**Background**

Shipyard hull shops move cut plates, profiles and small assemblies between burning, welding and storage. Fork trucks block the aisles and people wait for them. We sell automated transport to such yards and need a driverless under-ride vehicle: it creeps under a four-legged mesh rack, lifts it, carries it and sets it down. The rack belongs to the product.

We build vehicles to order. We have sheet-metal, welding, machining and paint shops, and regional suppliers for castings, forgings, mouldings, extrusions, printed parts, electronics, drives and hydraulics.

**Goals**

- Carry 3000 kg, rack included, at 0.7 m/s or more, with the rack's feet at least 80 mm off the floor.
- Pick up racks that stand up to 20 mm off their marks.
- Travel sideways into bays beside the aisle.
- Run 7 hours on a charge from the yards' 48 V docking chargers.
- Brake from full speed, laden, within 0.5 m on a dry floor, also when power fails.
- Let two people lower the load and tow the vehicle without power.

**Constraints**

- 60 vehicles a year, each with one rack.
- Aisles are 2.4 m wide, with 0.5 m kept free for people on each side. Bays are 2.6 m long.
- The rack takes pallets of 1300 x 1010 mm and loose profiles up to 2.0 m long. A crane also lifts it, fully loaded, on four slings at 45 degrees. Empty racks stack.
- Concrete floor with dips of 10 mm and joints standing up 5 mm; grinding dust and weld spatter; indoors.
- Vehicle and empty rack together weigh at most 1.4 t, for the service bay's hoist.
- Driverless truck safety to ISO 3691-4, with people detected all round, feet included.
- Works cost of vehicle and rack: 45,000 euros at most.

## Design

**What the aisle and the load ask**

1. *Load cases.* I budget 900 kg for the vehicle and 200 kg for the rack. Laden, 3900 kg rolls: 38.3 kN on the floor. A service stop at 1.2 m/s² then needs 4.7 kN of grip. People's space leaves 1.4 m of width for the load.

2. *Rack size.* The rack is 2300 x 1300 mm over its legs, with 2200 x 1200 mm between them for profiles and pallets. Over feet and crane loops it is 2330 x 1356 mm.

**Going sideways without turning the rack**

3. *Two steered drive wheels on the centre line, four casters at the corners.* Two fixed wheels steered by their speed difference would have to turn the rack on the spot. Its diagonal is 2.68 m and the aisle 2.4 m. Four mecanum wheels would avoid that, but each would put 9.6 kN on one small roller, and there would be four drives to pay for. Both my wheels steer ±90 degrees.

4. *Passing under from end or side.* The vehicle is 1990 mm long over its bumpers and 1032 mm wide over bumper and isolator knob. Between the rack's feet there are 2170 and 1170 mm. Lowered, the centring cones reach 529 mm, and the rack's underside is at 560.

**Grip that grows with the load**

5. *Springs for the empty vehicle.* Four springs of 600 N press each drive down; with the unit's own weight the wheel carries 3.3 kN. That leaves about 2.2 kN on the casters. Laden, the two wheels would need a friction of 4.7 / 6.6 = 0.71 to stop, which is too much.

6. *Oil for the laden one.* Stiffer springs would lift the empty vehicle off its casters, or ask for over 700 kg of ballast, which the 1.4 t limit forbids. So two 22 mm plungers stand on each drive's carrier and share the oil of the lift cylinders. Their area is 760 of 5027 mm², so each drive takes 0.15 of what the deck lifts. The wheel load rises to 7.9 kN and the friction needed falls to 0.30.

7. *Lift.* This settles the lift as hydraulic: four screw jacks would hold the load, but give no pressure to borrow. Four cylinders of 40 mm bore raise 3000 kg and a 150 kg deck at 6.1 MPa, under a 10 MPa relief. Stroke is 150 mm: 50 to reach the rack and 100 to carry it. A gear flow divider keeps the cylinders in step. Four 40 mm columns take side loads, and spherical bearings at their tops let the deck tilt a little.

**A drive unit that swings inside the frame**

8. *Traction.* A 1.5 kW motor of 4.8 N m and a 50:1 gearbox give 215 N m after losses, 430 at peak, and 0.78 m/s on a 250 mm wheel. The stop takes 4.7 kN x 0.125 m / 2 = 294 N m a wheel. The gearbox sits inside a hollow spindle, so the unit ends 226 mm from the steering axis. Two tapered roller bearings carry the wheel, and the gearbox carries only torque.

9. *Steering.* Turning a standing laden wheel takes about 0.5 x 7.9 kN x 80 mm / 4 = 79 N m. A 400 W servo through 200:1 is rated at 150. The fork hangs from a slewing ring, whose bore passes the cables from a free coil above it.

10. *Fork.* It has one cheek, because the cap through which the gearbox turns the hub closes the wheel's other side. In a sideways skid at 0.6 friction the cheek's top sees about 1.7 kN m. The two strips beside its cable notch have a section modulus of 4.1 cm³, so alone they would see 420 MPa and yield. Two gussets bridge them.

11. *Suspension.* Each carrier slides ±15 mm on four 25 mm shafts, for dips of 10 mm.

**Accuracy without milling a two-metre frame**

12. Frame and deck are welded from S355 plate and box section and are not milled afterwards; setting up such weldments on a large mill would work against the cost limit. Instead the guides stand on peel shims, the suspension shafts on spherical washers, and the covers on packed shims. Of the steel structure only fork and carrier are milled: the fork fixes the gears' distance, and the carrier centres the slewing ring.

**A rack that finds its place**

13. Two 45 degree cones catch a rack up to 23 mm aside and leave it 5 mm of play. Their holes are in separate boxes, because a 50 mm hole would cut right across the lower wall of a 50 mm bearer.

14. The outer bearers lie over the deck pads, and the pads over the cylinders. The lower side rails are 100 x 50 x 5 mm tube lying flat, so that nothing hangs into the vehicle's way. The legs reach 40 mm above the top rail, into the feet of the next rack.

    The crane loops are of 28 mm bar and stand 100 mm from the legs, because a stiff rack can hang from two of its four slings. Each of those two loops then lifts 14.7 kN and is drawn 8.0 kN inward. The upper rail sees 2.2 kN m, both ways added, on 11.6 cm³: 190 MPa, or 205 with the torsion, without the mesh's help. With 22 mm bar, 300 mm from the legs, the loops would come to 320 of 355 MPa, and the rails would see 6.2 kN m: about 540 MPa, so they would yield. The thicker bar has twice the section modulus and a slightly longer arm, which leaves about 170 in the loops.

**Seeing people, and reaching the inside**

15. Two 270 degree scanners on opposite corners see all round, about 320 mm up. That misses feet, so two more look out of slots below 100 mm. Bumpers and four stop buttons back them up.

16. A 48 V, 120 Ah battery lies low between the drives, in a drawer that comes out sideways. Bellows keep dust off lift and electrics. The hoods plug themselves in as they are lowered. A deck hatch opens the power plate, and two props hold the deck up for work beneath.

17. A hand pump and valve override lower the deck without power. A key switch and pendant free the brakes while there is 24 V; without it, the brakes' own hand releases have to be reached with the hoods off. Four lugs take towing shackles. A fused socket charges a flat battery by hand.

**Making**

- Frame, covers, brackets: laser or plasma cutting, bending, welding. At 60 a year no press tool or casting pattern pays, so bends are few and openings are cut flat.
- Beams, ribs, rack tubes: sawn standard sections.
- Hubs, spindles, guide housings, pins: turned. Columns and shafts: chromed bar, worked only at the ends.
- Light housings, cable cleats, vents: sintered nylon, with no tool.
- Circuit boards for I/O and light bars: etched and placed to our own layout.
- Bought: motors, gearboxes, slewing rings, casters, hydraulics, battery, servo drives, controllers, scanners, bellows, bumpers.

**Assembly**

1. Weld, paint and measure the frame; bond on the cover shims.
2. Fit casters, guides and cylinders.
3. Build the drive units on the bench; hang them under their carriers; add springs, plungers and brackets.
4. Fit electrics and hoses, then upper housing and bellows.
5. Stand the columns in their bushes, lower the deck and tighten it from above, so that it centres itself.
6. Fit power pack, control plate, low scanners, bumpers and battery; then hoods and doors.
7. Bleed the oil, zero the steering, test every stop and lift 1.1 times the load.
8. Weld the rack in a jig, drill its two cone holes, paint it and set it on the cones.

**Check against the brief**

- *3000 kg:* met by calculation on a level floor. Lift 6.1 of 10 MPa; casters 5.6 kN each, or 11.2 if only two touch, of 14.7. On the floor, the rack's legs are its most stressed members, at about 245 of 355 MPa if the feet slide freely and bear alike. With one foot in a 10 mm dip two legs may bear nearly all, and their stress must still be worked out for that. To be load-tested, also in such a dip.
- *0.7 m/s:* met, 0.78.
- *Feet 80 mm up:* met, 100.
- *Rack 20 mm off its mark:* the cones catch 23, which leaves 3 mm for the vehicle's own error; to be tested. A larger error asks for wider cones and holes.
- *Sideways travel, aisle and bay:* travel and bay met, as both wheels steer ±90 degrees and the rack is 2330 mm long. In mid-aisle 522 mm stay free on each side; less 11 for the rack, which its 5 mm of play at each cone lets sit askew, 11 are left for the path error, which has to be measured. If it is larger, the crane loops must move inward.
- *7 hours at 48 V:* not shown. 5760 Wh / 750 W = 7.7 h, down to an empty battery; 7 hours take 91% of a new one, which leaves little for ageing. The mean power is an estimate; it must be worked out from the yards' duty, and may ask for a larger battery; to be tested.
- *Braking in 0.5 m:* 0.26 m by the drives, 0.38 m by the spring brakes alone, once they have closed (3.2 kN on 3900 kg), for which about 0.15 s is left; to be tested.
- *Lowering without power:* provided, by hand pump and override. *Towing without power:* depends on reaching both brakes' hand releases; failing that, release cables must lead out. Both to be tested with two people.
- *Pallets and profiles:* met, with 2200 x 1200 mm free inside.
- *Crane:* missed as yet, for want of one check. With the whole load on two of the four slings, loops and upper rails come to an estimated 170 and 205 of 355 MPa; to be proof-loaded. Hanging from two also twists the rack, which these figures leave out, so its legs, end rails and upper rails must be checked for that.
- *Stacking:* met; the feet, 72 mm wide inside, fit over the 50 mm leg tops.
- *Dips of 10 mm:* met, 15 of travel. *Joints of 5 mm:* starting against one takes about 5.1 of 6.9 kN peak pull; to be tested.
- *Dust and spatter:* to be tested.
- *1.4 t:* met on an estimate: 1100 kg were budgeted, and the drawn parts come to about 1.2 t; to be weighed.
- *People detected all round:* at 320 mm to be tested, since the carried rack's legs cast narrow shadows. *Feet:* missed in a wedge along each side and end, which the low scanners cannot see into and which widens to over 0.6 m along the sides and 0.9 m at the ends; there only the bumpers are left, and they act on contact. Further low scanners in the sides and ends must close it; their number and places have to be worked out, and they will weigh on the cost limit.
- *ISO 3691-4:* to be assessed, above all for that wedge.
- *45,000 euros:* not costed, so not shown; a priced parts list is needed before release. The unmilled frame, two equal drive units and the lack of tooling serve it.

A weak spot that stays open: the fork's notch comes to an estimated 325 of 355 MPa in a laden sideways skid. The 0.6 friction behind it is assumed, and at 0.7 the notch would yield. So it needs thicker gussets or a narrower notch, and the strain must be measured on the first fork.

Another: the low scanners see only about 190 degrees from their slots.

An oily floor with less than 0.3 friction lengthens the laden stop. So the scanners' stopping fields are set in each yard, to the stop measured on its slipperiest floor, before the vehicle drives among people. That may cost speed there; a yard that would get less than 0.7 m/s has to be asked first.

**Open points**

The model that follows doesn't have these yet:

- Low scanners for the wedge: hold up release.
- A stronger fork at the notch: holds up release.
- The check of the rack's legs, end rails and upper rails for twist, on the crane and with one foot in a dip, and what it may ask for: hold up release.

design.py (build123d, millimetres) builds the pieces and their assembly, and ends with product, the parts list, where each made piece names the folder of its shop programs. Its other words: bodies: what moves as one, the first standing still; joins: how the copies of a body hold; joints: a tree, each at 0 in the pose drawn; stops: copies that meet at the end of a range; couples: gears, screws, belts and cables; rolls: how it runs on the floor; springs: their two ends; cables: drawn only; order: each copy with the way it comes from, and how far; show: about six seconds of the product at work; along: threaded on before the wire is fixed; slings: cloth or cord fast to two bodies; carries: the load of its use; yearly: how many are made in a year; spec: the ratings, loads, sizes and flows of such a product; drives: what moves each axis; tools: tool points with their payload. Part 1 of 6:

FILE: design.py
"""Under-ride lifting AGV, 3 t, with its mesh rack. The front is at -y; but for its fittings, the rear half is the front half turned round."""

import math

from build123d import *


# ---------------------------------------------------------------- sizes
# Lower tier
BODY_X, BODY_Y, BODY_CUT, BODY_R = 500, 985, 75, 40  # half width, half length, corner cut and its bend radius
SKIN, SKIN_Z, LEDGE_Z = 3, 67, 280
SEAM_Y, SEAM = 470, 1  # doors meet hoods
DOOR_SCREW_Y, HOOD_SCREW_Y, COVER_SCREW_Z = 440, 862, 235
LEDGE_SCREW = (445, 487)
TAB_Y, TAB_Z = 100, 42  # the doors reach down between the bumpers
CLEARANCE, BUMPER_TOP, BUMPER_PROUD, BUMPER_RAIL = 30, 66, 10, 8
# Upper tier
TIER_X, TIER_Y, TIER_CUT, TIER_Z, TIER_WALL, TIER_TOP, TIER_SCREW_Z = 410, 900, 85, 450, 2, 4, 385
LEDGE_GAP, COVER_HOLE, LEDGE_HOLE, LEDGE_SLOT = 1.5, 10, 7.5, 10  # hoods and doors come off past the upper tier, and their holes take up the frame's scatter
LUG, LUG_T, LUG_X, LUG_Y, REST, REST_AT = 30, 6, 200, (560, 790), 40, (360, 865)  # what holds and carries the ends of the upper tier
BELLOWS_X, BELLOWS_Y, PLEATS, PLEAT, CLOTH = 345, 820, 14, 20, 2
STRIP_W, STRIP_T, STRIP_OUT, STRIP_PITCH, STRIP_HOLES = 20, 3, 12, 142, 6
# Fittings of the panels: place (across, height) and size
LIGHT_AT, LIGHT, LENS, LIGHT_BACK = [(-230, 247), (230, 247)], (205, 36), (185, 18), 12
LIGHT_BOARD, LIGHT_BOARD_HOLES = (202, 30), [(-97, 0), (97, 0)]
SCREEN_AT, SCREEN, SCREEN_GLASS, SCREEN_BODY, SCREEN_DEEP = (-228, 160), (130, 104), (96, 58), (119, 93), 32
WINDOW_AT, WINDOW = (0, 220), (135, 40)
CHARGE_AT, CHARGE, CHARGE_T, CONTACT, CONTACT_T, CONTACT_SUNK, CONTACT_Y = (0, 106), (195, 76), 8, (156, 20), 4, 3, 22
CHARGE_HOLES, CONTACT_HOLES = [(-51, 0), (51, 0)], [(-45, 0), (45, 0)]
STOP_AT, SIDE_STOP_AT, STOP_BOX, STOP_DEEP, STOP_WALL = (230, 158), (675, 192), (110, 80), 30, 2
VENT_AT, VENT, VENT_DEEP = [(-620, 224), (-620, 140)], (156, 40), 22
ISOLATOR_AT, KNOB_D = (-300, 130), 50
ISOLATOR_IN, ISOLATOR_DEEP, ISOLATOR_BODY, ISOLATOR_SOCKETS, ISOLATOR_HOLES = 25, 70, 64, [(-16, 0), (16, 0)], [(0, -42), (0, 42)]  # on the frame, behind the door
SENSOR_DEEP, SCREEN_SOCKET, SCANNER_SOCKETS = 36, (0, -30), [(0, -12), (0, 12)]
STOP_BLOCK, STOP_BLOCK_Z = (40, 30), (-44, -12)
CABLE_LUG_T, CABLE_LUG_AT, CABLE_LUG_L, CONTACT_OPENING = 1.5, (12, 0), 18, (120, 20)
POST_D, POST_L, POST_SUNK, POST_THREAD = 12, 19, 2, 11  # the copper stud behind each charging strip
SOCKET_SCREW_AT = (230, 85)
PLUG_AT, PLUG, PLUG_IN, PLUG_NOSE = (345, 101), (70, 28, 46), 52, (56, 32, 10)  # each hood plugs itself in as it is lowered
PLUG_PINS = [(x, z) for z in (-15, 0, 15) for x in (-24, -8, 8, 24)]
SERVICE_AT, SERVICE_OPENING, SERVICE_COVER, SERVICE_PITCH = (-60, 150), (330, 120), (370, 150, 2), (350, 110)  # in the rear hood, before the power pack
CONTROLS = {"Reset button": (200, -938), "Key switch": (250, -938), "Pendant socket": (300, -938)}  # on the rear ledge, under the scanner's plane
CONTROL_H, CONTROL_DEEP, PANEL_HOLE = 10, 36, 22.3  # IEC 60947-5-1 mounting hole
STUD_SPAN = {"light": 224, "sensor": 170, "vent": 176, "plug": 100}  # clinch studs behind the panels
FITTING_T, PANE_T, CLAMP_T, CLAMP_GAP, FAN, FAN_T, FAN_PITCH = 4, 3, 2, 0.7, 40, 10, 32
SCANNER_AT, LOW_SCANNER_AT = (428, -908), (-443, -928)
SCANNER_BODY, SCANNER_DEEP, SCANNER_D, SCANNER_HEAD, SCANNER_PITCH = 60, 52, 50, 68, 48
PLINTH_T, PLINTH_R, GUARD_R, GUARD_W, GUARD_BACK, GUARD_H, GUARD_FOOT, GUARD_T, GUARD_KNEE = 12, 46, 42, 48, 48, 62, 75, 5, 12
SLOT_X, SLOT_Z, SLOT_MID, SLOT_MID_Z = 390, 100, 55, 124  # stepped slot of the low scanner
SLOT_Y, LOW_HEAD, LOW_CASE, LOW_CASE_Y = 770, (44, 30), (60, 45, 60), 12  # the slot's end on the side, and the scanner behind its nose
STAND_W, STAND_T, STAND_FOOT, STAND_PITCH = 104, 5, 33, 84
ANTENNA_AT, ANTENNA_STEM = [(-90, -945), (90, -945)], 14  # on the rear ledge
# Frame
BASE_T, RIM_IN, RIM_T = 6, 15, 5
BAY_X, BAY_Y, BAY_Z, BAY_T, BAY_HOLE = 410, (280, 890), 200, 20, 424
BEAM_X, BEAM, BEAM_L = 360, (80, 200, 6), 1680  # box sections: width, height, wall
INNER_Y, INNER_CROSS, OUTER_Y, OUTER_CROSS = 310, (60, 100, 5), 845, (60, 60, 5)
BULKHEAD_Y, END_WALL_Y, END_WALL_X, WEB_T = 345, 842, 200, 8
EAR_T, EAR_R, EAR_Y, EAR_NOTCH, PAD = 8, 12, (420, 500), (30, 20), (56, 44)
EAR_SHIM = (28, 3)  # ears and pads end this far short of the covers
SHACKLE_AT, SHACKLE_D, SHACKLE_LUG, ISOLATOR_PLATE = (443, 238), 22, 64, (90, 150, 5)
LEDGER, LEDGER_Z = (40, 460, 6), 234
BATTERY, BATTERY_RAIL, BATTERY_LUG, BATTERY_PLAY = (820, 450, 140), (900, 124, 6), (44, 40, 7), 1
BATTERY_HOLES = [(-430, -180), (-430, 180), (430, -120), (430, 120)]  # turned round, the close pair lands on the drawer's stop
DRAWER_T, DRAWER_Z, DRAWER_SIDE, DRAWER_STOP, TONGUE, TONGUE_PITCH = 3, 72, 85, (290, 33), (160, 30), 100
SLIDE, SLIDE_Z, SLIDE_WEB, RUNNER_BAR = (900, 76, 19), 118, 3, (56, 11)
SLIDE_HOLES, RUNNER_HOLES = [(x, 0) for x in (-390, -130, 130, 390)], [(x, 0) for x in range(-425, 426, 170)]
RUNNER_CLEAR = 4.8  # ISO 273 coarse, for the scatter of a long row of M4
BATTERY_SOCKETS = [(-130, 100), (35, 100), (125, 100), (-45, 100)]  # minus, plus, data, minus of the charging socket
GROMMET_D, GROMMET_Z, GROMMET_Y = 45, 350, (-595, -200, 200, 595)
PROP, PROP_L, PROP_AT, PROP_SCREW_Z, PROP_PIN_D, PROP_PIN_Y = (55, 60, 5), 210, (-355, -295), -75, 6, 51
BUMPER_SCREW_X, BUMPER_SCREW_Y, BUMPER_SCREW_Z = (-255, 255), (-550, -150), 51
# Running gear
DRIVE_Y, WHEEL_D, WHEEL_W, HUB_D, BAND_D, STEER_RANGE, STEER_STOP = 600, 250, 80, 200, 212, 90, 95
CASTER_AT, CASTER_PLATE, CASTER_PITCH, CASTER_D, TRAIL = (330, 750), (140, 175, 10), (105, 140), 150, 45
BEARING = (120, 165, 29)  # ISO 355 32924
SPACER, RIB_LESS = (-8, -2), 0.25  # the press fits of tyre and cups take 0.23 of end play from each bearing, so the hub's rib is narrower than the spacer
HUB_LIP, SEAL_D, SEAL_W, LOCKNUT = (4, 4), 135, 12, (145, 20)  # the tyre's band lies between the lip and the drive cap
GEARBOX_D, FLANGE_D, FLANGE_PCD, OUTPUT_X, OUTPUT_PCD, CAP_PCD, CAP_T = 100, 186, 165, -60, 63, 183, 10
SPINDLE_X, CHEEK_X, MOTOR_X, BRAKE_X, ENCODER_X, TAIL_X = 42, 54, 83, 178, 208, 226  # faces along the wheel's axis
MOTOR_FLANGE, MOTOR_PILOT, MOTOR_PCD, MOTOR_SHAFT, BRAKE_PCD, ENCODER_PCD = 130, 110, 145, 22, 86, 60
FORK_Z, FORK_T, FORK_R, NOSE_W, GUSSET_Y = 262, 15, 135, 90, 83
GUSSET_W, GUSSET_H, GUSSET_T, GUSSET_KNEE, GUSSET_CUT = 28, 74, 10, 38, 8
MODULE, RING_TEETH, PINION_TEETH, BACKLASH = 3, 90, 18, 0.2
RING_H, RING_STEP, RACE_D, RING_BORE, INNER_PCD, OUTER_PCD = 35, 5, 210, 156, 182, 236
SEAT, SEAT_PLAY = 2, 0.1  # depth of the seats that are milled for the slewing rings, and their play
PINION_UP, PINION_W, PINION_SEAT, PINION_KEY, KEY = 3, 30, 24, (6, 22), (5, 22)
MOTOR_KEY, MOTOR_KEY_X, SERVO_KEY_Z, FIXTURE_D = (6, 28), 60, 18, 6.6
HUB_SCREW_X, HUB_SCREW_Z, HUB_SCREW_L = 74, 12, 5  # set screws of the gearboxes' input hubs
BRAKE_SHAFT, BRAKE_KEY, BRAKE_HUB_X, BRAKE_HUB, BRAKE_DISC = 18, (6, 16), 180, (32, 20), (72, 3, 8)  # the disc: diameter, and its faces along the hub
CIRCLIP, CIRCLIP_GROOVE = (22, 1.2), (17, 1.3)  # DIN 471 18
SERVO, SERVO_PILOT, SERVO_PCD, SERVO_SHAFT, SERVO_L = 60, 50, 70, 14, 100  # 60 mm servo flange
GEARHEAD, GEARHEAD_PILOT, GEARHEAD_PCD, GEARHEAD_SHAFT, GEARHEAD_L, GEARHEAD_SUNK = 80, 70, 90, 19, 90, 7  # 80 mm flange
CARRIER, TRAVEL, SHAFT_D, SHAFT_PITCH, SPRING_PITCH = (456, 330, 15), 15, 25, (400, 270), (240, 270)
SHAFT_SEAT, SHAFT_WASHER, SEAT_BALL_R = (14.2, 24, 5), (13, 24, 8), 17  # DIN 6319 D and C for M12: bore, outside, and top above the plate
BUSHING_D, BUSHING_Z, BUSHING_FLANGE, BUSHING_PITCH, BUSHING_BORE = 42, (-83, 76), (64, 8), 38, 26
SHAFT_BUSH, SHAFT_WIPER = (28, 25), (35, 5)  # ISO 3547 bush and its wiper: outside, length
SHAFT_PLAY, COLUMN_PLAY = 0.03, 0.04  # shafts and columns are ISO 286 f7: pressed into its H7 seat, a bush closes to the nominal size
PRELOAD_X, PRELOAD_BODY, PRELOAD_FLANGE, PRELOAD_PITCH, PRELOAD_PORT = -65, (38, 72), (56, 40, 14), 42, (0, -28, -44)  # under each suspension bracket
PLUNGER_D, PLUNGER_L, PLUNGER_STROKE = 22, 65, 36
SPRING_D, SPRING_WIRE, SPRING_COILS, SPRING_FREE = 46, 5.5, 10, 137
BRACKET_X, BRACKET_W, BRACKET_T, BRACKET_LEG, SLEEVE_D, NECK_D = 385, 60, 6, (430, 40), 32, 20
SHIM, BRACKET_HOLE, BRACKET_PITCH, PROP_NOTCH = 2, 7, 28, (76, 12)
SWITCH_THREAD_L, SWITCH_L, SWITCH_GAP = 55, 62, 2  # M12 proximity switch, set to half its reach
STOP_PIN_R, STOP_PIN_D, BUFFER_D, STEER_SWITCH_AT = 165, 25, 33, [(-172, -28), (172, -28)]
# The leads of a drive unit: diameter, x on the suspension bracket, y on the fork
LEADS = {"motor": (12, 35, 16), "servo": (7, 22, 3), "servo encoder": (5, 13, -5), "encoder": (6, 4, -13), "brake": (4, -5, -21)}
DROP_X, CABLE_WINDOW, LEAD_GRIP, LEAD_UP = 56, (24, 54), 0.3, 1
CLEAT_Y, CLEAT_W, CLEAT_FOOT, CLEAT_HOLES, FORK_CLEAT_HOLES = -20, 16, 5, [(-18, 0), (50, 0)], [(34, -16), (34, 16)]
CLIP_X, CLIP_D, CLIP_W, CLIP_T, CLIP_HOLE = 160, 4, 10, 2, [(10, 0)]
# Lift and deck
STROKE, DECK, DECK_Z, DECK_PAD = 150, (740, 1690, 10), 640, (160, 120, 10)
LIFT_AT, CYLINDER_FOOT, CYLINDER_PITCH, PISTON_D, ROD_D, BARREL_D, BARREL_H = (260, 550), (90, 20), 66, 40, 28, 52, 245
GUIDE_AT, COLUMN_D, COLUMN_L, GUIDE_D, GUIDE_BORE, GUIDE_H, GUIDE_FLANGE, GUIDE_PCD = (260, 410), 40, 426, 64, 42, 180, (110, 15), 88
GUIDE_BUSH, GUIDE_WIPER, GUIDE_SHIM = (44, 40), (50, 5), (11, 22, 2)  # ISO 3547 bush and its wiper: outside, length
FOOT_HOLE, DECK_HOLE, DECK_WASHER = 12, 18, (36, 7)  # the rods float by 3 in the deck until their screws are tightened from above
PIVOT_BORE, PIVOT_BALL, PIVOT_W, PIVOT_RING, PIVOT_SUNK = 20, 29, 16, (35, 12), 11  # ISO 12240-1 GE 20, and its middle under the deck
COLUMN_NECK, COLUMN_THREAD, COLUMN_WASHER = (24, 6), 20, (8.4, 24, 2)
COLLAR, COLLAR_BORE, COLLAR_PCD, COLLAR_THREAD, COLLAR_COVER = (75, 22), 30, 58, 14, (80, 3)
COLLAR_HOLE, COLUMN_HOLE = 11, 22  # the collars float by 2.5 under the deck until their screws are tightened from above
HATCH, HATCH_OPENINGS, HATCH_L = (660, 370, 3), [(-265, 90), (0, 300), (265, 90)], 330  # over the power plate, between the ribs: x and width
HATCH_HOLES = [(x, y) for y in (-175, 175) for x in (-320, 0, 320)]
RIB, RIB_X, RIB_L, CROSS_RIB_Y = (50, 40, 4), 185, 1570, (-670, -200, 200, 670)
CONE_Y, CONE_D, CONE_H, CONE_FOOT = 470, 50, 29, 5
RACK_SWITCH_X, RACK_SWITCH_GAP, LIFT_SWITCH_Z = 100, 5, (52, 188)  # the deck washers stop the rack 2 above the switches
PACK_AT, PACK_D, PACK_FEET, TRAY = (40, 908), 110, (260, 60), (330, 104, 16, 1.5)
PACK_PORTS, PACK_TOP = [(-160, 28), (-130, 28), (-16, 28), (12, 28), (-16, -2), (12, -2), (160, 28)], PACK_D + 26  # motor terminals, lifting, valve coil, lowering left and right, filler
HAND_PUMP_AT, OVERRIDE_AT = (-10, 100), (8, 64)  # on the back of its manifold
# Rack
RACK, RACK_UNDER, RACK_TOP, TUBE, BEARER, BEARER_Y = (1300, 2300, 900), 560, 860, (50, 50, 4), (50, 50, 5), (-550, -185, 185, 550)
LEG, LEG_CAP, SIDE_RAIL = (50, 50, 6), 3, (50, 50, 5)
SILL, CONE_HOLE = (100, 50, 5), 50  # the lower side rails lie flat, and are wider inward
LOOP_D, LOOP_W, LOOP_LEG, LOOP_Y, LOOP_UP = 28, 72, 52, 1000, 54  # crane loops, close to the legs, and how far they stand above the rail
FOOT, FOOT_H, FOOT_SKIRT, MESH_PITCH, WIRE, MESH_IN, FLOOR_T, FLOOR_LAP = 80, 42, 22, 50, 4, 10, 3, 15
TAG, TAG_HOLES = (85, 28, 1.5), [(-33, 0), (33, 0)]
PALLET, RUNNER, CRATE = (1010, 1300, 92), 125, (760, 1120, 140)
# Electrical plates
PLATE_T, POWER_PLATE, POWER_PITCH, CONTROL_PLATE, CONTROL_Y, CONTROL_HOLE_X = 6, (616, 490), (586, 220), (624, 110), -820, 300
IO_BOARD, IO_PITCH, IO_T, SPACER_H = (140, 90), (130, 80), 1.6, 10
IO_POSTS = [(11, 40), (-6, -40)]  # between the plugs
IO_OUTPUTS = [(x, 38) for x in (-44, -22, 0, 22, 44)]
IO_INPUTS = [(x, -38) for x in (-20, 8, 28, 48)]
IO_SUPPLY, IO_BUS, LIGHT_PLUGS = (-63, 10), (-44, -38), [(-50, 8), (50, 8)]
POWER_PLUG_H, SIGNAL_PLUG_H = 10, 7  # Micro-Fit 3.0 and XH
UNIT_EAR, UNIT_BASE, SOCKET_H = 14, 5, 8
# Bought units on the plates: length, width, height, sockets on top (x, y, diameter)
UNITS = {
    "Traction drive": (172, 120, 55, [(-60, 40, 18), (-30, 40, 18), (0, -40, 18), (30, -40, 12), (30, 40, 12), (60, 40, 12), (60, 0, 12)]),
    "Steering drive": (112, 85, 40, [(-40, 25, 14), (-40, -25, 14), (-15, -25, 12), (15, -25, 10), (40, -25, 10), (10, 25, 12), (40, 25, 12), (40, 0, 10), (-15, 25, 12)]),
    "Converter": (112, 100, 45, [(-40, 30, 12), (-10, 30, 12), (-30, -30, 14), (30, -30, 12), (30, 30, 12)]),
    "Main fuse": (80, 48, 40, [(-25, 0, 18), (25, 0, 18), (0, 0, 12)]),
    "Charging socket": (70, 48, 50, [(25, 0, 12), (-25, 0, 12)]),
    "Fuse box": (80, 60, 40, [(-25, 0, 18), (25, 10, 18), (25, -12, 12), (0, 0, 12), (0, -18, 8)]),
    "Contactor": (58, 58, 66, [(-15, 8, 18), (15, 8, 18), (0, -18, 10), (-18, -16, 8)]),
    "Fuse bar": (160, 60, 30, [(x, 0, 16) for x in range(-70, 71, 20)]),
    "Bus bar": (180, 40, 30, [(x, 0, 16) for x in range(-80, 81, 20)]),
    "Precharge module": (44, 40, 25, [(-10, -6, 10), (10, -6, 10), (0, 10, 10)]),
    "Brake chopper": (90, 56, 50, [(25, 0, 12), (-25, 0, 12)]),
    "Motion monitor": (140, 50, 45, [(x, y, 12) for y in (-12, 12) for x in range(-55, 56, 22)]),
    "Hood socket": (190, 46, 30, [(x, y, 12) for y in (-5, 13) for x in range(-85, 0, 16)]),
    "Inertial sensor": (44, 44, 22, [(0, 0, 10)]),
    "Navigation computer": (180, 100, 65, [(x, y, 12) for y in (-30, 30) for x in (-70, -35, 0, 35, 70)]),
    "Safety controller": (130, 96, 70, [(x, y, 12) for y in (-30, 30) for x in range(-55, 56, 22)]),
    "Safety module": (140, 46, 30, [(x, y, 12) for y in (-11, 11) for x in range(-44, 45, 22)]),
    "Wi-Fi client": (100, 46, 30, [(-30, 0, 12), (0, 0, 8), (30, 0, 8)]),
    "Flow divider": (150, 50, 65, [(x, 0, 18) for x in range(-60, 61, 30)]),
    "Draw-wire sensor": (56, 46, 60, [(-15, 0, 6), (15, 0, 10)]),
    "Deck junction box": (60, 40, 20, [(-20, 0, 10), (0, 0, 10), (20, 0, 10)]),
    "Speaker": (80, 60, 40, [(25, 0, 10)]),
}
# Where they stand: (x, y, turn) on each mounting face
ON_POWER_PLATE = {"Traction drive": [(-20, -178, 0), (20, 178, 180)], "Steering drive": [(190, -190, 0), (-190, 190, 180)],
                  "Converter": [(-220, -185, 0)], "Fuse box": [(-240, 55, 0)], "Inertial sensor": [(-40, -50, 0)],
                  "Contactor": [(-130, 55, 0), (-35, 55, 0), (-135, -50, 0), (-240, -50, 0)],
                  "Fuse bar": [(120, 45, 0)], "Bus bar": [(130, -45, 0)], "Precharge module": [(265, 45, 0)],
                  "Brake chopper": [(268, -42, 90)], "Motion monitor": [(-190, 116, 0)]}
ON_CONTROL_PLATE = {"Navigation computer": [(-180, 0, 0)], "Safety controller": [(200, 0, 0)]}
ON_REAR_CROSS = {"Safety module": [(-205, 0, 0)], "Flow divider": [(0, 0, 0)], "Wi-Fi client": [(190, 0, 0)]}
ON_INNER_CROSS = {"Draw-wire sensor": [(-235, 0, 0)]}
UNDER_DECK = {"Deck junction box": [(60, -290, 0)]}
SOCKET_AT = (295, PLUG_IN - BODY_Y)
ON_BASE = {"Speaker": [(-110, -932, 0)], "Main fuse": [(-453, 60, 90)], "Charging socket": [(-453, -70, 90)], "Hood socket": [(*SOCKET_AT, 0), (-SOCKET_AT[0], -SOCKET_AT[1], 180)]}
POWER_IO_AT, CONTROL_IO_AT = (222, 185), (20, 0)
CLEAR = {3: 3.4, 4: 4.5, 5: 5.5, 6: 6.6, 8: 9, 10: 11, 12: 13.5}  # ISO 273 clearance holes
PITCH = {3: 0.5, 4: 0.7, 5: 0.8, 6: 1, 8: 1.25, 10: 1.5, 12: 1.75, 20: 2.5}
STUD_HOLE, STUD_L = 4, 15  # M4 clinch stud
CLINCH = {5: (6.4, 8.7, 2), 6: (8.7, 11, 4)}  # clinch nuts: hole, body, height

# Levels and faces that follow from the sizes
BASE_TOP, BAY_TOP, WALL_TOP = CLEARANCE + BASE_T, BAY_Z + BAY_T, LEDGE_Z - SKIN
BEAM_IN, BEAM_OUT, BEAM_TOP = BEAM_X - BEAM[0] / 2, BEAM_X + BEAM[0] / 2, BAY_TOP + BEAM[1]
AXLE_Z, FORK_TOP = WHEEL_D / 2, FORK_Z + FORK_T
RING_Z = FORK_TOP - SEAT
CARRIER_Z = RING_Z + RING_STEP + RING_H - SEAT
CARRIER_TOP = CARRIER_Z + CARRIER[2]
BRACKET_Z = BEAM_TOP + SHIM
SPRING_L, SHAFT_L = BRACKET_Z - CARRIER_TOP, BRACKET_Z - BAY_TOP - SHAFT_WASHER[2]
BRAKE_KEY_X, CIRCLIP_X = BRAKE_HUB_X + BRAKE_HUB[1] / 2, BRAKE_HUB_X + BRAKE_HUB[1]
GUIDE_Z, PIVOT_Z, PAD_T = BAY_TOP + GUIDE_SHIM[2], DECK_Z - PIVOT_SUNK, TIER_X - TIER_WALL - EAR_SHIM[1] - BEAM_OUT
SLEEVE_L = SPRING_L + BRACKET_T + TRAVEL
PINION_Y, GEARBOX_X = MODULE * (RING_TEETH + PINION_TEETH) / 2, CHEEK_X + FORK_T
INNER_SEAT, OUTER_SEAT, HUB_RIB = SPACER[1] + BEARING[2], SPACER[0] - BEARING[2], (SPACER[0] + RIB_LESS, SPACER[1] - RIB_LESS)
DECK_TOP = DECK_Z + DECK[2]
RACK_Z = DECK_TOP + DECK_PAD[2] - RACK_UNDER
RAIL_L = (RACK[0] - 2 * TUBE[0], RACK[1] - 2 * TUBE[0])
MESH_H = RACK_TOP - RACK_UNDER - 2 * TUBE[1]
BEARER_L, CONE_BOX_L = RACK[0] - 2 * SILL[0], BEARER_Y[3] - BEARER_Y[2] - BEARER[0]
BATTERY_Z, DRAWER_Y = DRAWER_Z + DRAWER_T, BATTERY[1] / 2 + BATTERY_PLAY + DRAWER_T
RIM_X, RIM_Y = BODY_X - RIM_IN - RIM_T, BODY_Y - RIM_IN - RIM_T
LOW_SCANNER_Z, LOW_CASE_BACK = SLOT_Z - 1, LOW_CASE_Y + LOW_CASE[1]
STOP_ANGLE = math.radians(STEER_STOP) + math.asin((NOSE_W + BUFFER_D) / 2 / STOP_PIN_R)
STOP_PIN_AT = [(s * STOP_PIN_R * math.sin(STOP_ANGLE), STOP_PIN_R * math.cos(STOP_ANGLE)) for s in (-1, 1)]

TURN, FLIP = Rot(0, 0, 180), Rot(180, 0, 0)
FRONT = Plane((0, -BODY_Y, 0), (1, 0, 0), (0, -1, 0)).location  # panels: x across, y up, z outward
LEFT = Plane((-BODY_X, 0, 0), (0, -1, 0), (-1, 0, 0)).location
REAR, RIGHT = TURN * FRONT, TURN * LEFT
ALONG_X = Plane.YZ.location  # x across, y up, z along the vehicle's x
ALONG_Y = Plane.XZ.location  # x across, y up, z toward the front
SCANNER, LOW_SCANNER = Pos(*SCANNER_AT) * Rot(0, 0, 45), Pos(*LOW_SCANNER_AT) * Rot(0, 0, -45)  # y points inward


# ---------------------------------------------------------------- patterns and features
def grid(dx, dy, at=(0, 0)):
    """The corners of a rectangle."""
    return [(at[0] + i * dx / 2, at[1] + j * dy / 2) for j in (-1, 1) for i in (-1, 1)]


def pair(dx, at=(0, 0)):
    return [(at[0] - dx / 2, at[1]), (at[0] + dx / 2, at[1])]


def ring(pcd, count, start=0.0, at=(0, 0)):
    """Places on a bolt circle."""
    turns = [math.radians(start + 360 * k / count) for k in range(count)]
    return [(at[0] + pcd / 2 * math.cos(a), at[1] + pcd / 2 * math.sin(a)) for a in turns]


def moved(place, points):
    return [tuple((place * Pos(*p)).position)[:2] for p in points]


def unit_holes(name):
    length, width = UNITS[name][:2]
    return grid(length + UNIT_EAR, width - 20) if width > 70 else pair(length + UNIT_EAR)


def mounting_holes(units):
    return [p for name, spots in units.items() for x, y, turn in spots for p in moved(Pos(x, y) * Rot(0, 0, turn), unit_holes(name))]


def half_outline(x, y, cut, inset=0.0, to=0.0):
    """The front of a body with cut corners, from the left side at -to round to the right side."""
    x, y, cut = x - inset, y - inset, cut - inset * (2 - math.sqrt(2))
    return [(-x, -to), (-x, cut - y), (cut - x, -y), (x - cut, -y), (x, cut - y), (x, -to)]


def outline(x, y, cut, inset=0.0):
    front = half_outline(x, y, cut, inset)[1:-1]
    return front + [(-a, -b) for a, b in front]


def shape(points, radii=0.0):
    """A sketch through the points; radii: one for all corners, or one each."""
    radii = list(radii) if isinstance(radii, (list, tuple)) else [radii] * len(points)
    if sum(a[0] * b[1] - b[0] * a[1] for a, b in zip(points, points[1:] + points[:1])) < 0:
        points, radii = points[::-1], radii[::-1]
    with BuildSketch() as sketch:
        Polygon(*points, align=None)
        for point, radius in zip(points, radii):
            if radius:
                fillet(sketch.vertices().sort_by_distance((*point, 0))[0], radius)
    return sketch.sketch


def oblong(w, h, r=0.0, at=(0, 0)):
    a, b, d, c = grid(w, h, at)
    return shape([a, b, c, d], r)


def bent(points, t, r):
    """The section of a bent sheet. The points follow one face, the metal lies to their left, r is the inside radius."""
    ways = [(Vector(b) - Vector(a)).normalized() for a, b in zip(points, points[1:])]
    lefts = [Vector(-w.Y, w.X) for w in ways]
    offsets = [lefts[0], *((a + b) / (1 + a.dot(b)) for a, b in zip(lefts, lefts[1:])), lefts[-1]]
    other = [tuple(Vector(p) + o * t)[:2] for p, o in zip(points, offsets)]
    outside = [a.cross(b).Z > 0 for a, b in zip(ways, ways[1:])]
    return shape([*points, *other[::-1]], [0, *(r + t * o for o in outside), 0, 0, *(r + t * (not o) for o in outside[::-1]), 0])


def gear(teeth, start=0.0):
    """Involute teeth, 20 degrees; the first one points at the angle start."""
    pitch = MODULE * teeth / 2
    base, root, tip = pitch * math.cos(math.radians(20)), pitch - 1.25 * MODULE, pitch + MODULE
    involute = lambda r: math.tan(math.acos(min(base / r, 1))) - math.acos(min(base / r, 1))
    half = lambda r: (math.pi * MODULE / 2 - BACKLASH) / 2 / pitch + involute(pitch) - involute(r)
    blend = 0.38 * MODULE
    low, foot = root + 1.3 * blend, half(root + 1.3 * blend) + 0.9 * blend / root
    edges = []
    for k in range(teeth):
        at = lambda r, a: Vector(r, 0).rotate(Axis.Z, start + 360 * k / teeth + math.degrees(a))
        for s in (-1, 1):
            edges.append(Edge.make_three_point_arc(at(root, s * foot), at(root + 0.36 * blend, s * (half(low) + 0.27 * blend / root)), at(low, s * half(low))))
            edges.append(Edge.make_spline([at(r, s * half(r)) for r in (low + (tip - low) * i / 5 for i in range(6))]))
        edges.append(Edge.make_three_point_arc(at(tip, -half(tip)), at(tip, 0), at(tip, half(tip))))
        edges.append(Edge.make_three_point_arc(at(root, foot), at(root, math.pi / teeth), at(root, 2 * math.pi / teeth - foot)))
    return Face(Wire.combine(edges)[0])


def raised(sketch, z0, z1, on=Location(), mode=Mode.ADD):
    """Extrudes a sketch from z0 to z1 above a plane."""
    place = on * Pos(0, 0, z0)
    extrude(place * sketch, amount=z1 - z0, dir=Plane(place).z_dir, mode=mode)


def pocket(sketch, z0, z1, on=Location()):
    raised(sketch, z0, z1, on, Mode.SUBTRACT)


def boss(d, z0, z1, at=((0, 0),), on=Location(), mode=Mode.ADD):
    with Locations(*[on * Pos(x, y, (z0 + z1) / 2) for x, y in at]):
        Cylinder(d / 2, z1 - z0, mode=mode)


def holes(d, z0, z1, at=((0, 0),), on=Location()):
    boss(d, z0, z1, at, on, Mode.SUBTRACT)


def section(points):
    """A lathe profile (radius, z) as a sketch in the plane XZ."""
    return Plane.XZ * shape(points)


def turned(points):
    revolve(section(points).faces(), Axis.Z)


def pilot(d, z0, z1):
    """A round that enters a bore with its end at z1, where it has a lead-in."""
    turned([(0, z0), (d / 2, z0), (d / 2, z1 - math.copysign(1, z1 - z0)), (d / 2 - 1, z1), (0, z1)])


def lead_in(d, z, into=-1):
    """The chamfer at the mouth of a bore about the z axis."""
    revolve(section([(0, z), (d / 2 + 1, z), (d / 2, z + into), (0, z + into)]).faces(), Axis.Z, mode=Mode.SUBTRACT)


def ring_seat(inside, outside, z0, z1):
    """A shallow groove: its floor carries a ring."""
    revolve(section([(inside / 2, z0), (outside / 2, z0), (outside / 2, z1), (inside / 2, z1)]).faces(), Axis.Z, mode=Mode.SUBTRACT)


def tapped(d, depth, at=((0, 0),), on=Location()):
    """Blind threads that run down from the plane; the core hole is three pitches deeper."""
    holes(d, -depth, 0, at, on)
    holes(d - PITCH[d], -depth - 3 * PITCH[d], 0, at, on)


def countersunk(d, z0, z1, at, on=Location()):
    """Clearance holes with seats for ISO 10642 heads at z1."""
    head = 2.24 * d
    holes(CLEAR[d], z0, z1, at, on)
    with Locations(*[on * Pos(x, y, z1) for x, y in at]):
        Cone(d / 2, head / 2, (head - d) / 2, align=(Align.CENTER, Align.CENTER, Align.MAX), mode=Mode.SUBTRACT)


def box_section(size, length):
    """Rectangular hollow section along z, about its middle."""
    w, h, wall = size
    raised(oblong(w, h, 2 * wall), -length / 2, length / 2)
    pocket(oblong(w - 2 * wall, h - 2 * wall, wall), -length / 2, length / 2)


def lined_bore(bore, bush, wiper, z0, z1):
    """The inside of a guide's profile, from z1 down to z0: at each end the seat of a wiper, and behind it that of a bush."""
    mouth, seat, floor = wiper[0] / 2, bush[0] / 2, wiper[1] + bush[1]
    end = [(mouth + 0.5, 0), (mouth, 0.5), (mouth, wiper[1]), (seat + 0.5, wiper[1]), (seat, wiper[1] + 1), (seat, floor), (bore / 2, floor)]
    return [(r, z1 - deep) for r, deep in end] + [(r, z0 + deep) for r, deep in end[::-1]]


def top_of(size):
    """The upper face of a box section; x runs along it."""
    return Plane((0, size[1] / 2, 0), (0, 0, 1), (0, 1, 0)).location


# Hole patterns that two pieces share
CASTERS = grid(2 * CASTER_AT[0], 2 * CASTER_AT[1])
CYLINDERS, GUIDES = grid(2 * LIFT_AT[0], 2 * LIFT_AT[1]), grid(2 * GUIDE_AT[0], 2 * GUIDE_AT[1])
CONES, RACK_SWITCHES = [(0, -CONE_Y), (0, CONE_Y)], [(RACK_SWITCH_X, -LIFT_AT[1]), (-RACK_SWITCH_X, LIFT_AT[1])]
SHAFTS, SPRINGS = grid(*SHAFT_PITCH), grid(*SPRING_PITCH)
BUSHING_HOLES = [p for at in SHAFTS for p in grid(BUSHING_PITCH, BUSHING_PITCH, at)]
BRACKET_HOLES = [(x, y) for x in (-BEAM_X, BEAM_X) for y in (-BRACKET_PITCH / 2, BRACKET_PITCH / 2)]
FLANGE_HOLES = ring(FLANGE_PCD, 4, 15) + ring(FLANGE_PCD, 4, -15)
INNER_HOLES, OUTER_HOLES = ring(INNER_PCD, 8, 22.5), ring(OUTER_PCD, 8, 22.5)
CAP_HOLES, OUTPUT_HOLES, MOTOR_HOLES = ring(CAP_PCD, 6), ring(OUTPUT_PCD, 8), ring(MOTOR_PCD, 4, 45)
SERVO_HOLES, GEARHEAD_HOLES, BRAKE_HOLES, ENCODER_HOLES = ring(SERVO_PCD, 4, 45), ring(GEARHEAD_PCD, 4, 45), ring(BRAKE_PCD, 3, 30), pair(ENCODER_PCD)
FORK_SEAT, CARRIER_SEAT = (RING_BORE - SEAT_PLAY, RACE_D + 4), (RACE_D - SEAT_PLAY, MODULE * (RING_TEETH + 2) + 4)
COLLAR_HOLES, PRELOAD_HOLES = ring(COLLAR_PCD, 4, 45), pair(PRELOAD_PITCH)
GUIDE_HOLES, CYLINDER_HOLES = ring(GUIDE_PCD, 4, 45), grid(CYLINDER_PITCH, CYLINDER_PITCH)
STRIP_X, STRIP_Y = BELLOWS_X + STRIP_OUT, BELLOWS_Y + STRIP_OUT
END_STRIP_HOLES = [(STRIP_PITCH * (k - 1.5), 0) for k in range(4)]
SIDE_STRIP_HOLES = [(STRIP_Y * (2 * k / (STRIP_HOLES - 1) - 1), 0) for k in range(STRIP_HOLES)]
BELLOWS_HOLES = [(x, s * STRIP_Y) for s in (-1, 1) for x, _ in END_STRIP_HOLES] + [(s * STRIP_X, y) for s in (-1, 1) for y, _ in SIDE_STRIP_HOLES]
SCANNER_HOLES, GUARD_HOLES = grid(SCANNER_PITCH, SCANNER_PITCH)[::3], pair(22, (0, GUARD_FOOT - 9))
STAND_HOLES, SCANNER_BACK_HOLES, SCREEN_HOLES = pair(STAND_PITCH, (0, LOW_CASE_BACK - STAND_FOOT + 12)), pair(40, (0, LOW_CASE[2] / 2)), pair(60)
IO_HOLES = grid(*IO_PITCH) + IO_POSTS
PROP_HOLES = [(s * (PROP_AT[0] + PROP_SCREW_Z), s * PROP_AT[1]) for s in (1, -1)]
SERVICE_HOLES = grid(*SERVICE_PITCH, SERVICE_AT)
PACK_HOLES = grid(*PACK_FEET)
LIFT_SWITCHES = [(GUIDE_AT[0], z) for z in LIFT_SWITCH_Z]
CONTROL_HOLES = [(x, -OUTER_Y - CONTROL_Y + y) for x in (-CONTROL_HOLE_X, CONTROL_HOLE_X) for y in (-12, 12)]
FIXTURE_HOLES = {"Carrier": grid(330, 170, (0, 5))[2:] + pair(180, (0, -150)), "Fork top": ring(240, 3, 30), "Fork cheek": ring(FLANGE_PCD, 4, 45)}  # hold the plates on the mill
LUG_HOLES = [(s * x, -y) for s in (-1, 1) for x, y in [(LUG_X, TIER_Y - TIER_WALL - LUG / 2), *((TIER_X - TIER_WALL - LUG / 2, y) for y in LUG_Y)]]
LOOP_AT = (UNDER_DECK["Deck junction box"][0][0] + 40, -UNDER_DECK["Deck junction box"][0][1])  # foot of the deck's cable loop
BRACKET_CLIPS = [Pos(CLIP_X, CLEAT_Y), Pos(-CLIP_X, CLEAT_Y) * TURN]
LOOP_CLIP = Pos(LOOP_AT[0] - CLIP_W / 2, LOOP_AT[1]) * Rot(0, 0, 90)
ANCHOR_AT = (ON_INNER_CROSS["Draw-wire sensor"][0][0] + UNITS["Draw-wire sensor"][3][0][0], -INNER_Y)


# ---------------------------------------------------------------- frame: one weldment
def make_base_plate():
    with BuildPart() as p:
        raised(shape(outline(BODY_X, BODY_Y, BODY_CUT, RIM_IN), BODY_R - RIM_IN), 0, BASE_T)
        with BuildSketch() as wells:
            with Locations((0, -DRIVE_Y), (0, DRIVE_Y)):
                Circle(TAIL_X + 10)
            with Locations(*CASTERS):
                Circle(CASTER_D / 2 + TRAIL + 15)
            with Locations(*[at for s in (-1, 1) for at in grid(*SHAFT_PITCH, (0, s * DRIVE_Y))]):
                Circle(18)
        extrude(amount=BASE_T, mode=Mode.SUBTRACT)
        holes(4, 0, BASE_T, mounting_holes(ON_BASE))
        holes(9, 0, BASE_T, ring(36, 6, 0, ON_BASE["Speaker"][0]))
        holes(5, 0, BASE_T, moved(LOW_SCANNER, STAND_HOLES) + moved(TURN * LOW_SCANNER, STAND_HOLES))
        holes(8, 0, BASE_T, PROP_HOLES)
        countersunk(6, -BASE_T, 0, [(x, -y) for x, y in moved(Pos(*PACK_AT), PACK_HOLES)], FLIP)
    return p.part


def make_end_rim():
    with BuildPart() as p:
        raised(bent(half_outline(BODY_X, BODY_Y, BODY_CUT, RIM_IN, SEAM_Y), RIM_T, BODY_R - RIM_IN - RIM_T), 0, BUMPER_TOP - BASE_TOP)
        z = BUMPER_SCREW_Z - BASE_TOP
        holes(CLEAR[5], 0, BODY_Y, [(x, z) for x in BUMPER_SCREW_X], ALONG_Y)
        holes(CLEAR[5], -BODY_X, BODY_X, [(BUMPER_SCREW_Y[0], z)], ALONG_X)
    return p.part


def make_side_rim():
    with BuildPart() as p:
        raised(oblong(2 * SEAM_Y, BUMPER_TOP - BASE_TOP), 0, RIM_T)
        holes(CLEAR[5], 0, RIM_T, pair(2 * BUMPER_SCREW_Y[1]))
        holes(6, 0, RIM_T, pair(TONGUE_PITCH))
    return p.part


def make_bay_plate():
    """Carries two casters, two cylinders, two guides and one drive unit; its origin is on the steering axis. Shims and spherical washers take up what welding bends it by."""
    near, far, corner = DRIVE_Y - BAY_Y[0], DRIVE_Y - BAY_Y[1], 30
    own = lambda at: pair(2 * at[0], (0, DRIVE_Y - at[1]))
    with BuildPart() as p:
        raised(shape([(-BAY_X, near), (-BAY_X, far + corner), (corner - BAY_X, far), (BAY_X - corner, far), (BAY_X, far + corner), (BAY_X, near)]), 0, BAY_T)
        holes(BAY_HOLE, 0, BAY_T)
        holes(COLUMN_D + 6, 0, BAY_T, own(GUIDE_AT))
        holes(12, 0, BAY_T, [h for at in own(CASTER_AT) for h in grid(*CASTER_PITCH, at)])
        holes(10, 0, BAY_T, [h for at in own(LIFT_AT) for h in moved(Pos(*at), CYLINDER_HOLES)])
        holes(10, 0, BAY_T, [h for at in own(GUIDE_AT) for h in moved(Pos(*at), GUIDE_HOLES)])
        holes(CLEAR[12], 0, BAY_T, SHAFTS)
    return p.part


def make_side_beam():
    """Along z, y up, +x outward; the ends are mitred inside the upper tier's corners."""
    w, h, wall = BEAM
    with BuildPart() as p:
        box_section(BEAM, BEAM_L + w)
        for s in (-1, 1):
            split(bisect_by=Plane((0, 0, s * BEAM_L / 2), z_dir=(1, 0, s)), keep=Keep.BOTTOM)
        along = [s * DRIVE_Y + t * SHAFT_PITCH[1] / 2 + y for s in (-1, 1) for t in (-1, 1) for _, y in BRACKET_HOLES[:2]]
        holes(6, -wall, 0, [(y, 0) for y in along], top_of(BEAM))
        middle = BAY_TOP + h / 2
        holes(GROMMET_D, -w / 2, wall - w / 2, [(GROMMET_Z - middle, y) for y in GROMMET_Y], Plane((0, 0, 0), (0, 1, 0), (1, 0, 0)).location)
        holes(14, w / 2 - wall, w / 2, [(TIER_SCREW_Z - middle, s * DOOR_SCREW_Y) for s in (-1, 1)], ALONG_X)
    return p.part


def cross_member(size, d, at):
    with BuildPart() as p:
        box_section(size, 2 * BEAM_IN)
        holes(d, -size[2], 0, at, top_of(size))
    return p.part


def make_inner_cross_member():
    return cross_member(INNER_CROSS, 4, mounting_holes(ON_INNER_CROSS) + moved(Pos(0, INNER_Y) * TURN * LOOP_CLIP, CLIP_HOLE))


def make_front_cross_member():
    return cross_member(OUTER_CROSS, 5, moved(Pos(0, OUTER_Y + CONTROL_Y), CONTROL_HOLES))


def make_rear_cross_member():
    return cross_member(OUTER_CROSS, 4, mounting_holes(ON_REAR_CROSS))


def make_bulkhead():
    """y is the height above the floor. Its two lugs take 2 t shackles behind the doors, to tow the vehicle or to lift it by a spreader."""
    half, inner, top, middle = SHACKLE_AT[0] + SHACKLE_LUG / 2, SHACKLE_AT[0] - SHACKLE_LUG / 2, SHACKLE_AT[1] + SHACKLE_LUG / 2, (BASE_TOP + BAY_Z) / 2
    side = [(half, BASE_TOP), (half, top), (inner, top), (inner, BAY_Z)]
    with BuildPart() as p:
        raised(shape(side + [(-x, z) for x, z in side[::-1]], [0, 25, 25, 0, 0, 25, 25, 0]), 0, WEB_T)
        for x in (-365, -110, 110, 365):
            pocket(oblong(110, 80, 25, (x, middle)), 0, WEB_T)
        holes(SHACKLE_D, 0, WEB_T, pair(2 * SHACKLE_AT[0], (0, SHACKLE_AT[1])))
        holes(12, 0, WEB_T, LIFT_SWITCHES)
    return p.part


def make_isolator_plate():
    """About the isolator's axis; it stands on the base plate, against the rear bulkhead."""
    w, h, t = ISOLATOR_PLATE
    with BuildPart() as p:
        raised(oblong(w, h, at=(0, BASE_TOP + h / 2 - ISOLATOR_AT[1])), -t, 0)
        pocket(oblong(ISOLATOR_BODY + 2, ISOLATOR_BODY + 2, 6), -t, 0)
        holes(4, -t, 0, ISOLATOR_HOLES)
    return p.part


def make_end_wall():
    with BuildPart() as p:
        raised(oblong(2 * END_WALL_X, BAY_Z - BASE_TOP), 0, WEB_T)
        for at in pair(END_WALL_X):
            pocket(oblong(130, 80, 25, at), 0, WEB_T)
    return p.part


def make_door_ear():
    """Carries the ledges and takes a door screw; x runs outward from the beam, y = 0 is its top, z along the vehicle."""
    out, half, middle = BODY_X - SKIN - EAR_SHIM[1] - BEAM_OUT, (EAR_Y[1] - EAR_Y[0]) / 2, sum(EAR_Y) / 2
    with BuildPart() as p:
        raised(bent([(out, COVER_SCREW_Z - WALL_TOP - 20), (out, 0), (0, 0)], EAR_T, EAR_R), -half, half)
        holes(8, out - EAR_T, out, [(COVER_SCREW_Z - WALL_TOP, s * (DOOR_SCREW_Y - middle)) for s in (-1, 1)], ALONG_X)
        holes(6, 0, EAR_T, [(LEDGE_SCREW[0] - BEAM_OUT, s * (LEDGE_SCREW[1] - middle)) for s in (-1, 1)], ALONG_Y)
    return p.part


def make_corner_ear():
    """Takes a hood screw, which lies on the x axis. The hood's leads lift out of the upper notch."""
    out, half = BODY_X - SKIN - EAR_SHIM[1] - BAY_X, WALL_TOP - COVER_SCREW_Z
    with BuildPart() as p:
        raised(bent([(0, -34), (out, -34), (out, 18)], EAR_T, EAR_R), -half, half)
        for s in (-1, 1):
            pocket(oblong(EAR_NOTCH[0], 2 * EAR_NOTCH[1], 8, (out / 2 - 5, s * half)), 0, out, ALONG_Y)
        holes(8, out - EAR_T, out, on=ALONG_X)
    return p.part


def make_housing_pad():
    with BuildPart() as p:
        raised(oblong(*PAD, 4), 0, PAD_T)
        holes(8, 0, PAD_T)
    return p.part


def make_ear_shim():
    """Packed to suit the welded frame, from 0.5 to 6, until the cover slides over it with up to 0.5 of play; then bonded to its ear or pad."""
    return sleeve(CLEAR[8], EAR_SHIM[0], 0, EAR_SHIM[1])


def make_tier_rest():
    """Stands on a bay plate, under a cut corner of the upper tier."""
    with BuildPart() as p:
        raised(oblong(REST, WALL_TOP - BAY_TOP), -WEB_T / 2, WEB_T / 2)
    return p.part

def make_ledger():
    with BuildPart() as p:
        raised(oblong(*LEDGER[:2]), 0, LEDGER[2])
        holes(5, 0, LEDGER[2], [(POWER_PITCH[0] / 2 - BEAM_IN + LEDGER[0] / 2, s * POWER_PITCH[1] / 2) for s in (-1, 1)])
    return p.part


def make_battery_rail():
    """Stands on the base plate and carries a slide, whose middle line is the x axis."""
    length, height, t = BATTERY_RAIL
    with BuildPart() as p:
        raised(oblong(length, height, at=(0, BASE_TOP + height / 2 - SLIDE_Z)), -t, 0)
        holes(5, -t, 0, SLIDE_HOLES)
    return p.part


def make_battery_slide():
    """Its outer and middle members; z = 0 is the rail's face."""
    length, height, depth = SLIDE
    with BuildPart() as p:
        raised(oblong(length, height), 0, depth - 2)
        pocket(oblong(length, RUNNER_BAR[0] + 0.1), SLIDE_WEB, depth)
        holes(CLEAR[6], 0, SLIDE_WEB, SLIDE_HOLES)
    return p.part


def make_slide_runner():
    with BuildPart() as p:
        raised(oblong(SLIDE[0], RUNNER_BAR[0]), SLIDE[2] - RUNNER_BAR[1], SLIDE[2])
        holes(14, 0, SLIDE[2], SLIDE_HOLES)
        holes(4, 0, SLIDE[2], RUNNER_HOLES)
    return p.part


def make_battery_drawer():
    """Its sides and its stop place the battery over the nuts. Its tongue shuts against the rim."""
    t, half, end, rim = DRAWER_T, SLIDE[0] / 2, -BATTERY[0] / 2 - BATTERY_PLAY - DRAWER_T, RIM_X + RIM_T
    with BuildPart() as p:
        raised(bent([(-DRAWER_Y, DRAWER_SIDE), (-DRAWER_Y, 0), (DRAWER_Y, 0), (DRAWER_Y, DRAWER_SIDE)], t, t), -half, half, ALONG_X)
        pocket(oblong(2 * (half + end + 3 * t), DRAWER_STOP[0] + 4 * t, at=(-half, 0)), 0, t)
        raised(bent([(end, DRAWER_STOP[1]), (end, 0), (0, 0)], t, t), -DRAWER_STOP[0] / 2, DRAWER_STOP[0] / 2, ALONG_Y)
        raised(bent([(0, 0), (rim, 0), (rim, -TONGUE[1])], t, t), -TONGUE[0] / 2, TONGUE[0] / 2, ALONG_Y)
        holes(CLINCH[6][0], 0, t, BATTERY_HOLES)
        holes(LEDGE_HOLE, rim, rim + t, pair(TONGUE_PITCH, (0, BUMPER_SCREW_Z - DRAWER_Z)), ALONG_X)
        for side in (Location(), TURN):
            wall = side * Pos(0, DRAWER_Y, SLIDE_Z - DRAWER_Z) * ALONG_Y
            countersunk(4, 0, t, RUNNER_HOLES, wall)
            holes(RUNNER_CLEAR, 0, t, RUNNER_HOLES, wall)
    return p.part


def make_service_prop():
    """A channel that is stood round a guide column to hold the deck up, and pinned behind the column; it is stowed behind a door."""
    w, h, wall = PROP
    with BuildPart() as p:
        raised(shape([(-w / 2, 0), (w / 2, 0), (w / 2, h), (w / 2 - wall, h), (w / 2 - wall, wall), (wall - w / 2, wall), (wall - w / 2, h), (-w / 2, h)]), -PROP_L / 2, PROP_L / 2)
        holes(CLEAR[8], -wall, 0, [(0, PROP_SCREW_Z)], ALONG_Y)
        holes(PROP_PIN_D + 0.2, -w / 2, w / 2, [(PROP_PIN_Y, 0)], ALONG_X)
    return p.part


def make_prop_pin():
    """z = 0 is under its handle; its two balls stand out behind the far flange."""
    grip = PROP[0] + 0.5
    with BuildPart() as p:
        pilot(PROP_PIN_D, 0, -grip - 7)
        boss(14, 0, 10)
        boss(5, 10, 13)
        boss(2, -PROP_PIN_D / 2 - 0.5, PROP_PIN_D / 2 + 0.5, [(0, -grip - 1)], ALONG_X)
    return p.part


# ---------------------------------------------------------------- covers
def opening(size, at, on, r=3):
    pocket(oblong(*size, r, at), -SKIN, 0, on)


def stud_holes(kind, at, on):
    holes(STUD_HOLE, -SKIN, 0, pair(STUD_SPAN[kind], at), on)


def hood_wall():
    """What both hoods share: the bent wall, light bars, two stop buttons, the plug and the low scanner's slot."""
    raised(bent(half_outline(BODY_X, BODY_Y, BODY_CUT, to=SEAM_Y + SEAM), SKIN, BODY_R - SKIN), SKIN_Z, WALL_TOP)
    for at in LIGHT_AT:
        opening(LIGHT, at, FRONT)
        stud_holes("light", at, FRONT)
    opening(STOP_BOX, STOP_AT, FRONT)
    opening(STOP_BOX, SIDE_STOP_AT, LEFT)
    holes(COVER_HOLE, -BODY_X, BODY_X, [(-HOOD_SCREW_Y, COVER_SCREW_Z)], ALONG_X)
    stud_holes("plug", PLUG_AT, FRONT)
    holes(7, -SKIN, 0, [SOCKET_SCREW_AT], FRONT)
    reach = BODY_X - SLOT_X
    pocket(oblong(2 * reach, 2 * (BODY_Y - SLOT_Y), at=(-BODY_X, -BODY_Y)), SKIN_Z, SLOT_Z)
    pocket(oblong(SLOT_MID, 2 * reach), SKIN_Z, SLOT_MID_Z, LOW_SCANNER)


def make_front_hood():
    with BuildPart() as p:
        hood_wall()
        opening((SCREEN_BODY[0] + 1, SCREEN_BODY[1] + 1), SCREEN_AT, FRONT, 1.5)
        opening(WINDOW, WINDOW_AT, FRONT)
        stud_holes("sensor", WINDOW_AT, FRONT)
        holes(CLINCH[5][0], -SKIN, 0, moved(Pos(*CHARGE_AT), CHARGE_HOLES), FRONT)
        for s in (-1, 1):
            opening(CONTACT_OPENING, (CHARGE_AT[0], CHARGE_AT[1] + s * CONTACT_Y), FRONT, 8)
    return p.part


def make_rear_hood():
    with BuildPart() as p:
        hood_wall()
        for at in VENT_AT:
            opening(VENT, at, RIGHT)
            stud_holes("vent", at, RIGHT)
        opening(SERVICE_OPENING, SERVICE_AT, FRONT, 10)
        holes(CLINCH[5][0], -SKIN, 0, SERVICE_HOLES, FRONT)
    return p.part


def make_service_cover():
    """Opens the pack's hand pump, valve override and filler."""
    with BuildPart() as p:
        raised(oblong(*SERVICE_COVER[:2], 8), 0, SERVICE_COVER[2])
        holes(CLEAR[5], 0, SERVICE_COVER[2], grid(*SERVICE_PITCH))
    return p.part


def ledge():
    outer = half_outline(BODY_X, BODY_Y, BODY_CUT, to=SEAM_Y + SEAM)
    inner = half_outline(TIER_X, TIER_Y, TIER_CUT, -LEDGE_GAP, SEAM_Y + SEAM)
    raised(shape(outer + inner[::-1], [0, *[BODY_R] * 4, 0, 0, *[5] * 4, 0]), 0, SKIN)
    holes(SCANNER_D + 4, 0, SKIN, on=SCANNER)
    holes(CLEAR[4], 0, SKIN, SCANNER_HOLES, SCANNER)
    with BuildSketch() as slots:
        with Locations(*pair(2 * LEDGE_SCREW[0], (0, -LEDGE_SCREW[1]))):
            SlotOverall(LEDGE_SLOT, LEDGE_HOLE)
    pocket(slots.sketch, 0, SKIN)


def make_front_ledge():
    with BuildPart() as p:
        ledge()
    return p.part


def make_rear_ledge():
    with BuildPart() as p:
        ledge()
        holes(CLEAR[12], 0, SKIN, ANTENNA_AT)
        holes(PANEL_HOLE, 0, SKIN, list(CONTROLS.values()))
    return p.part
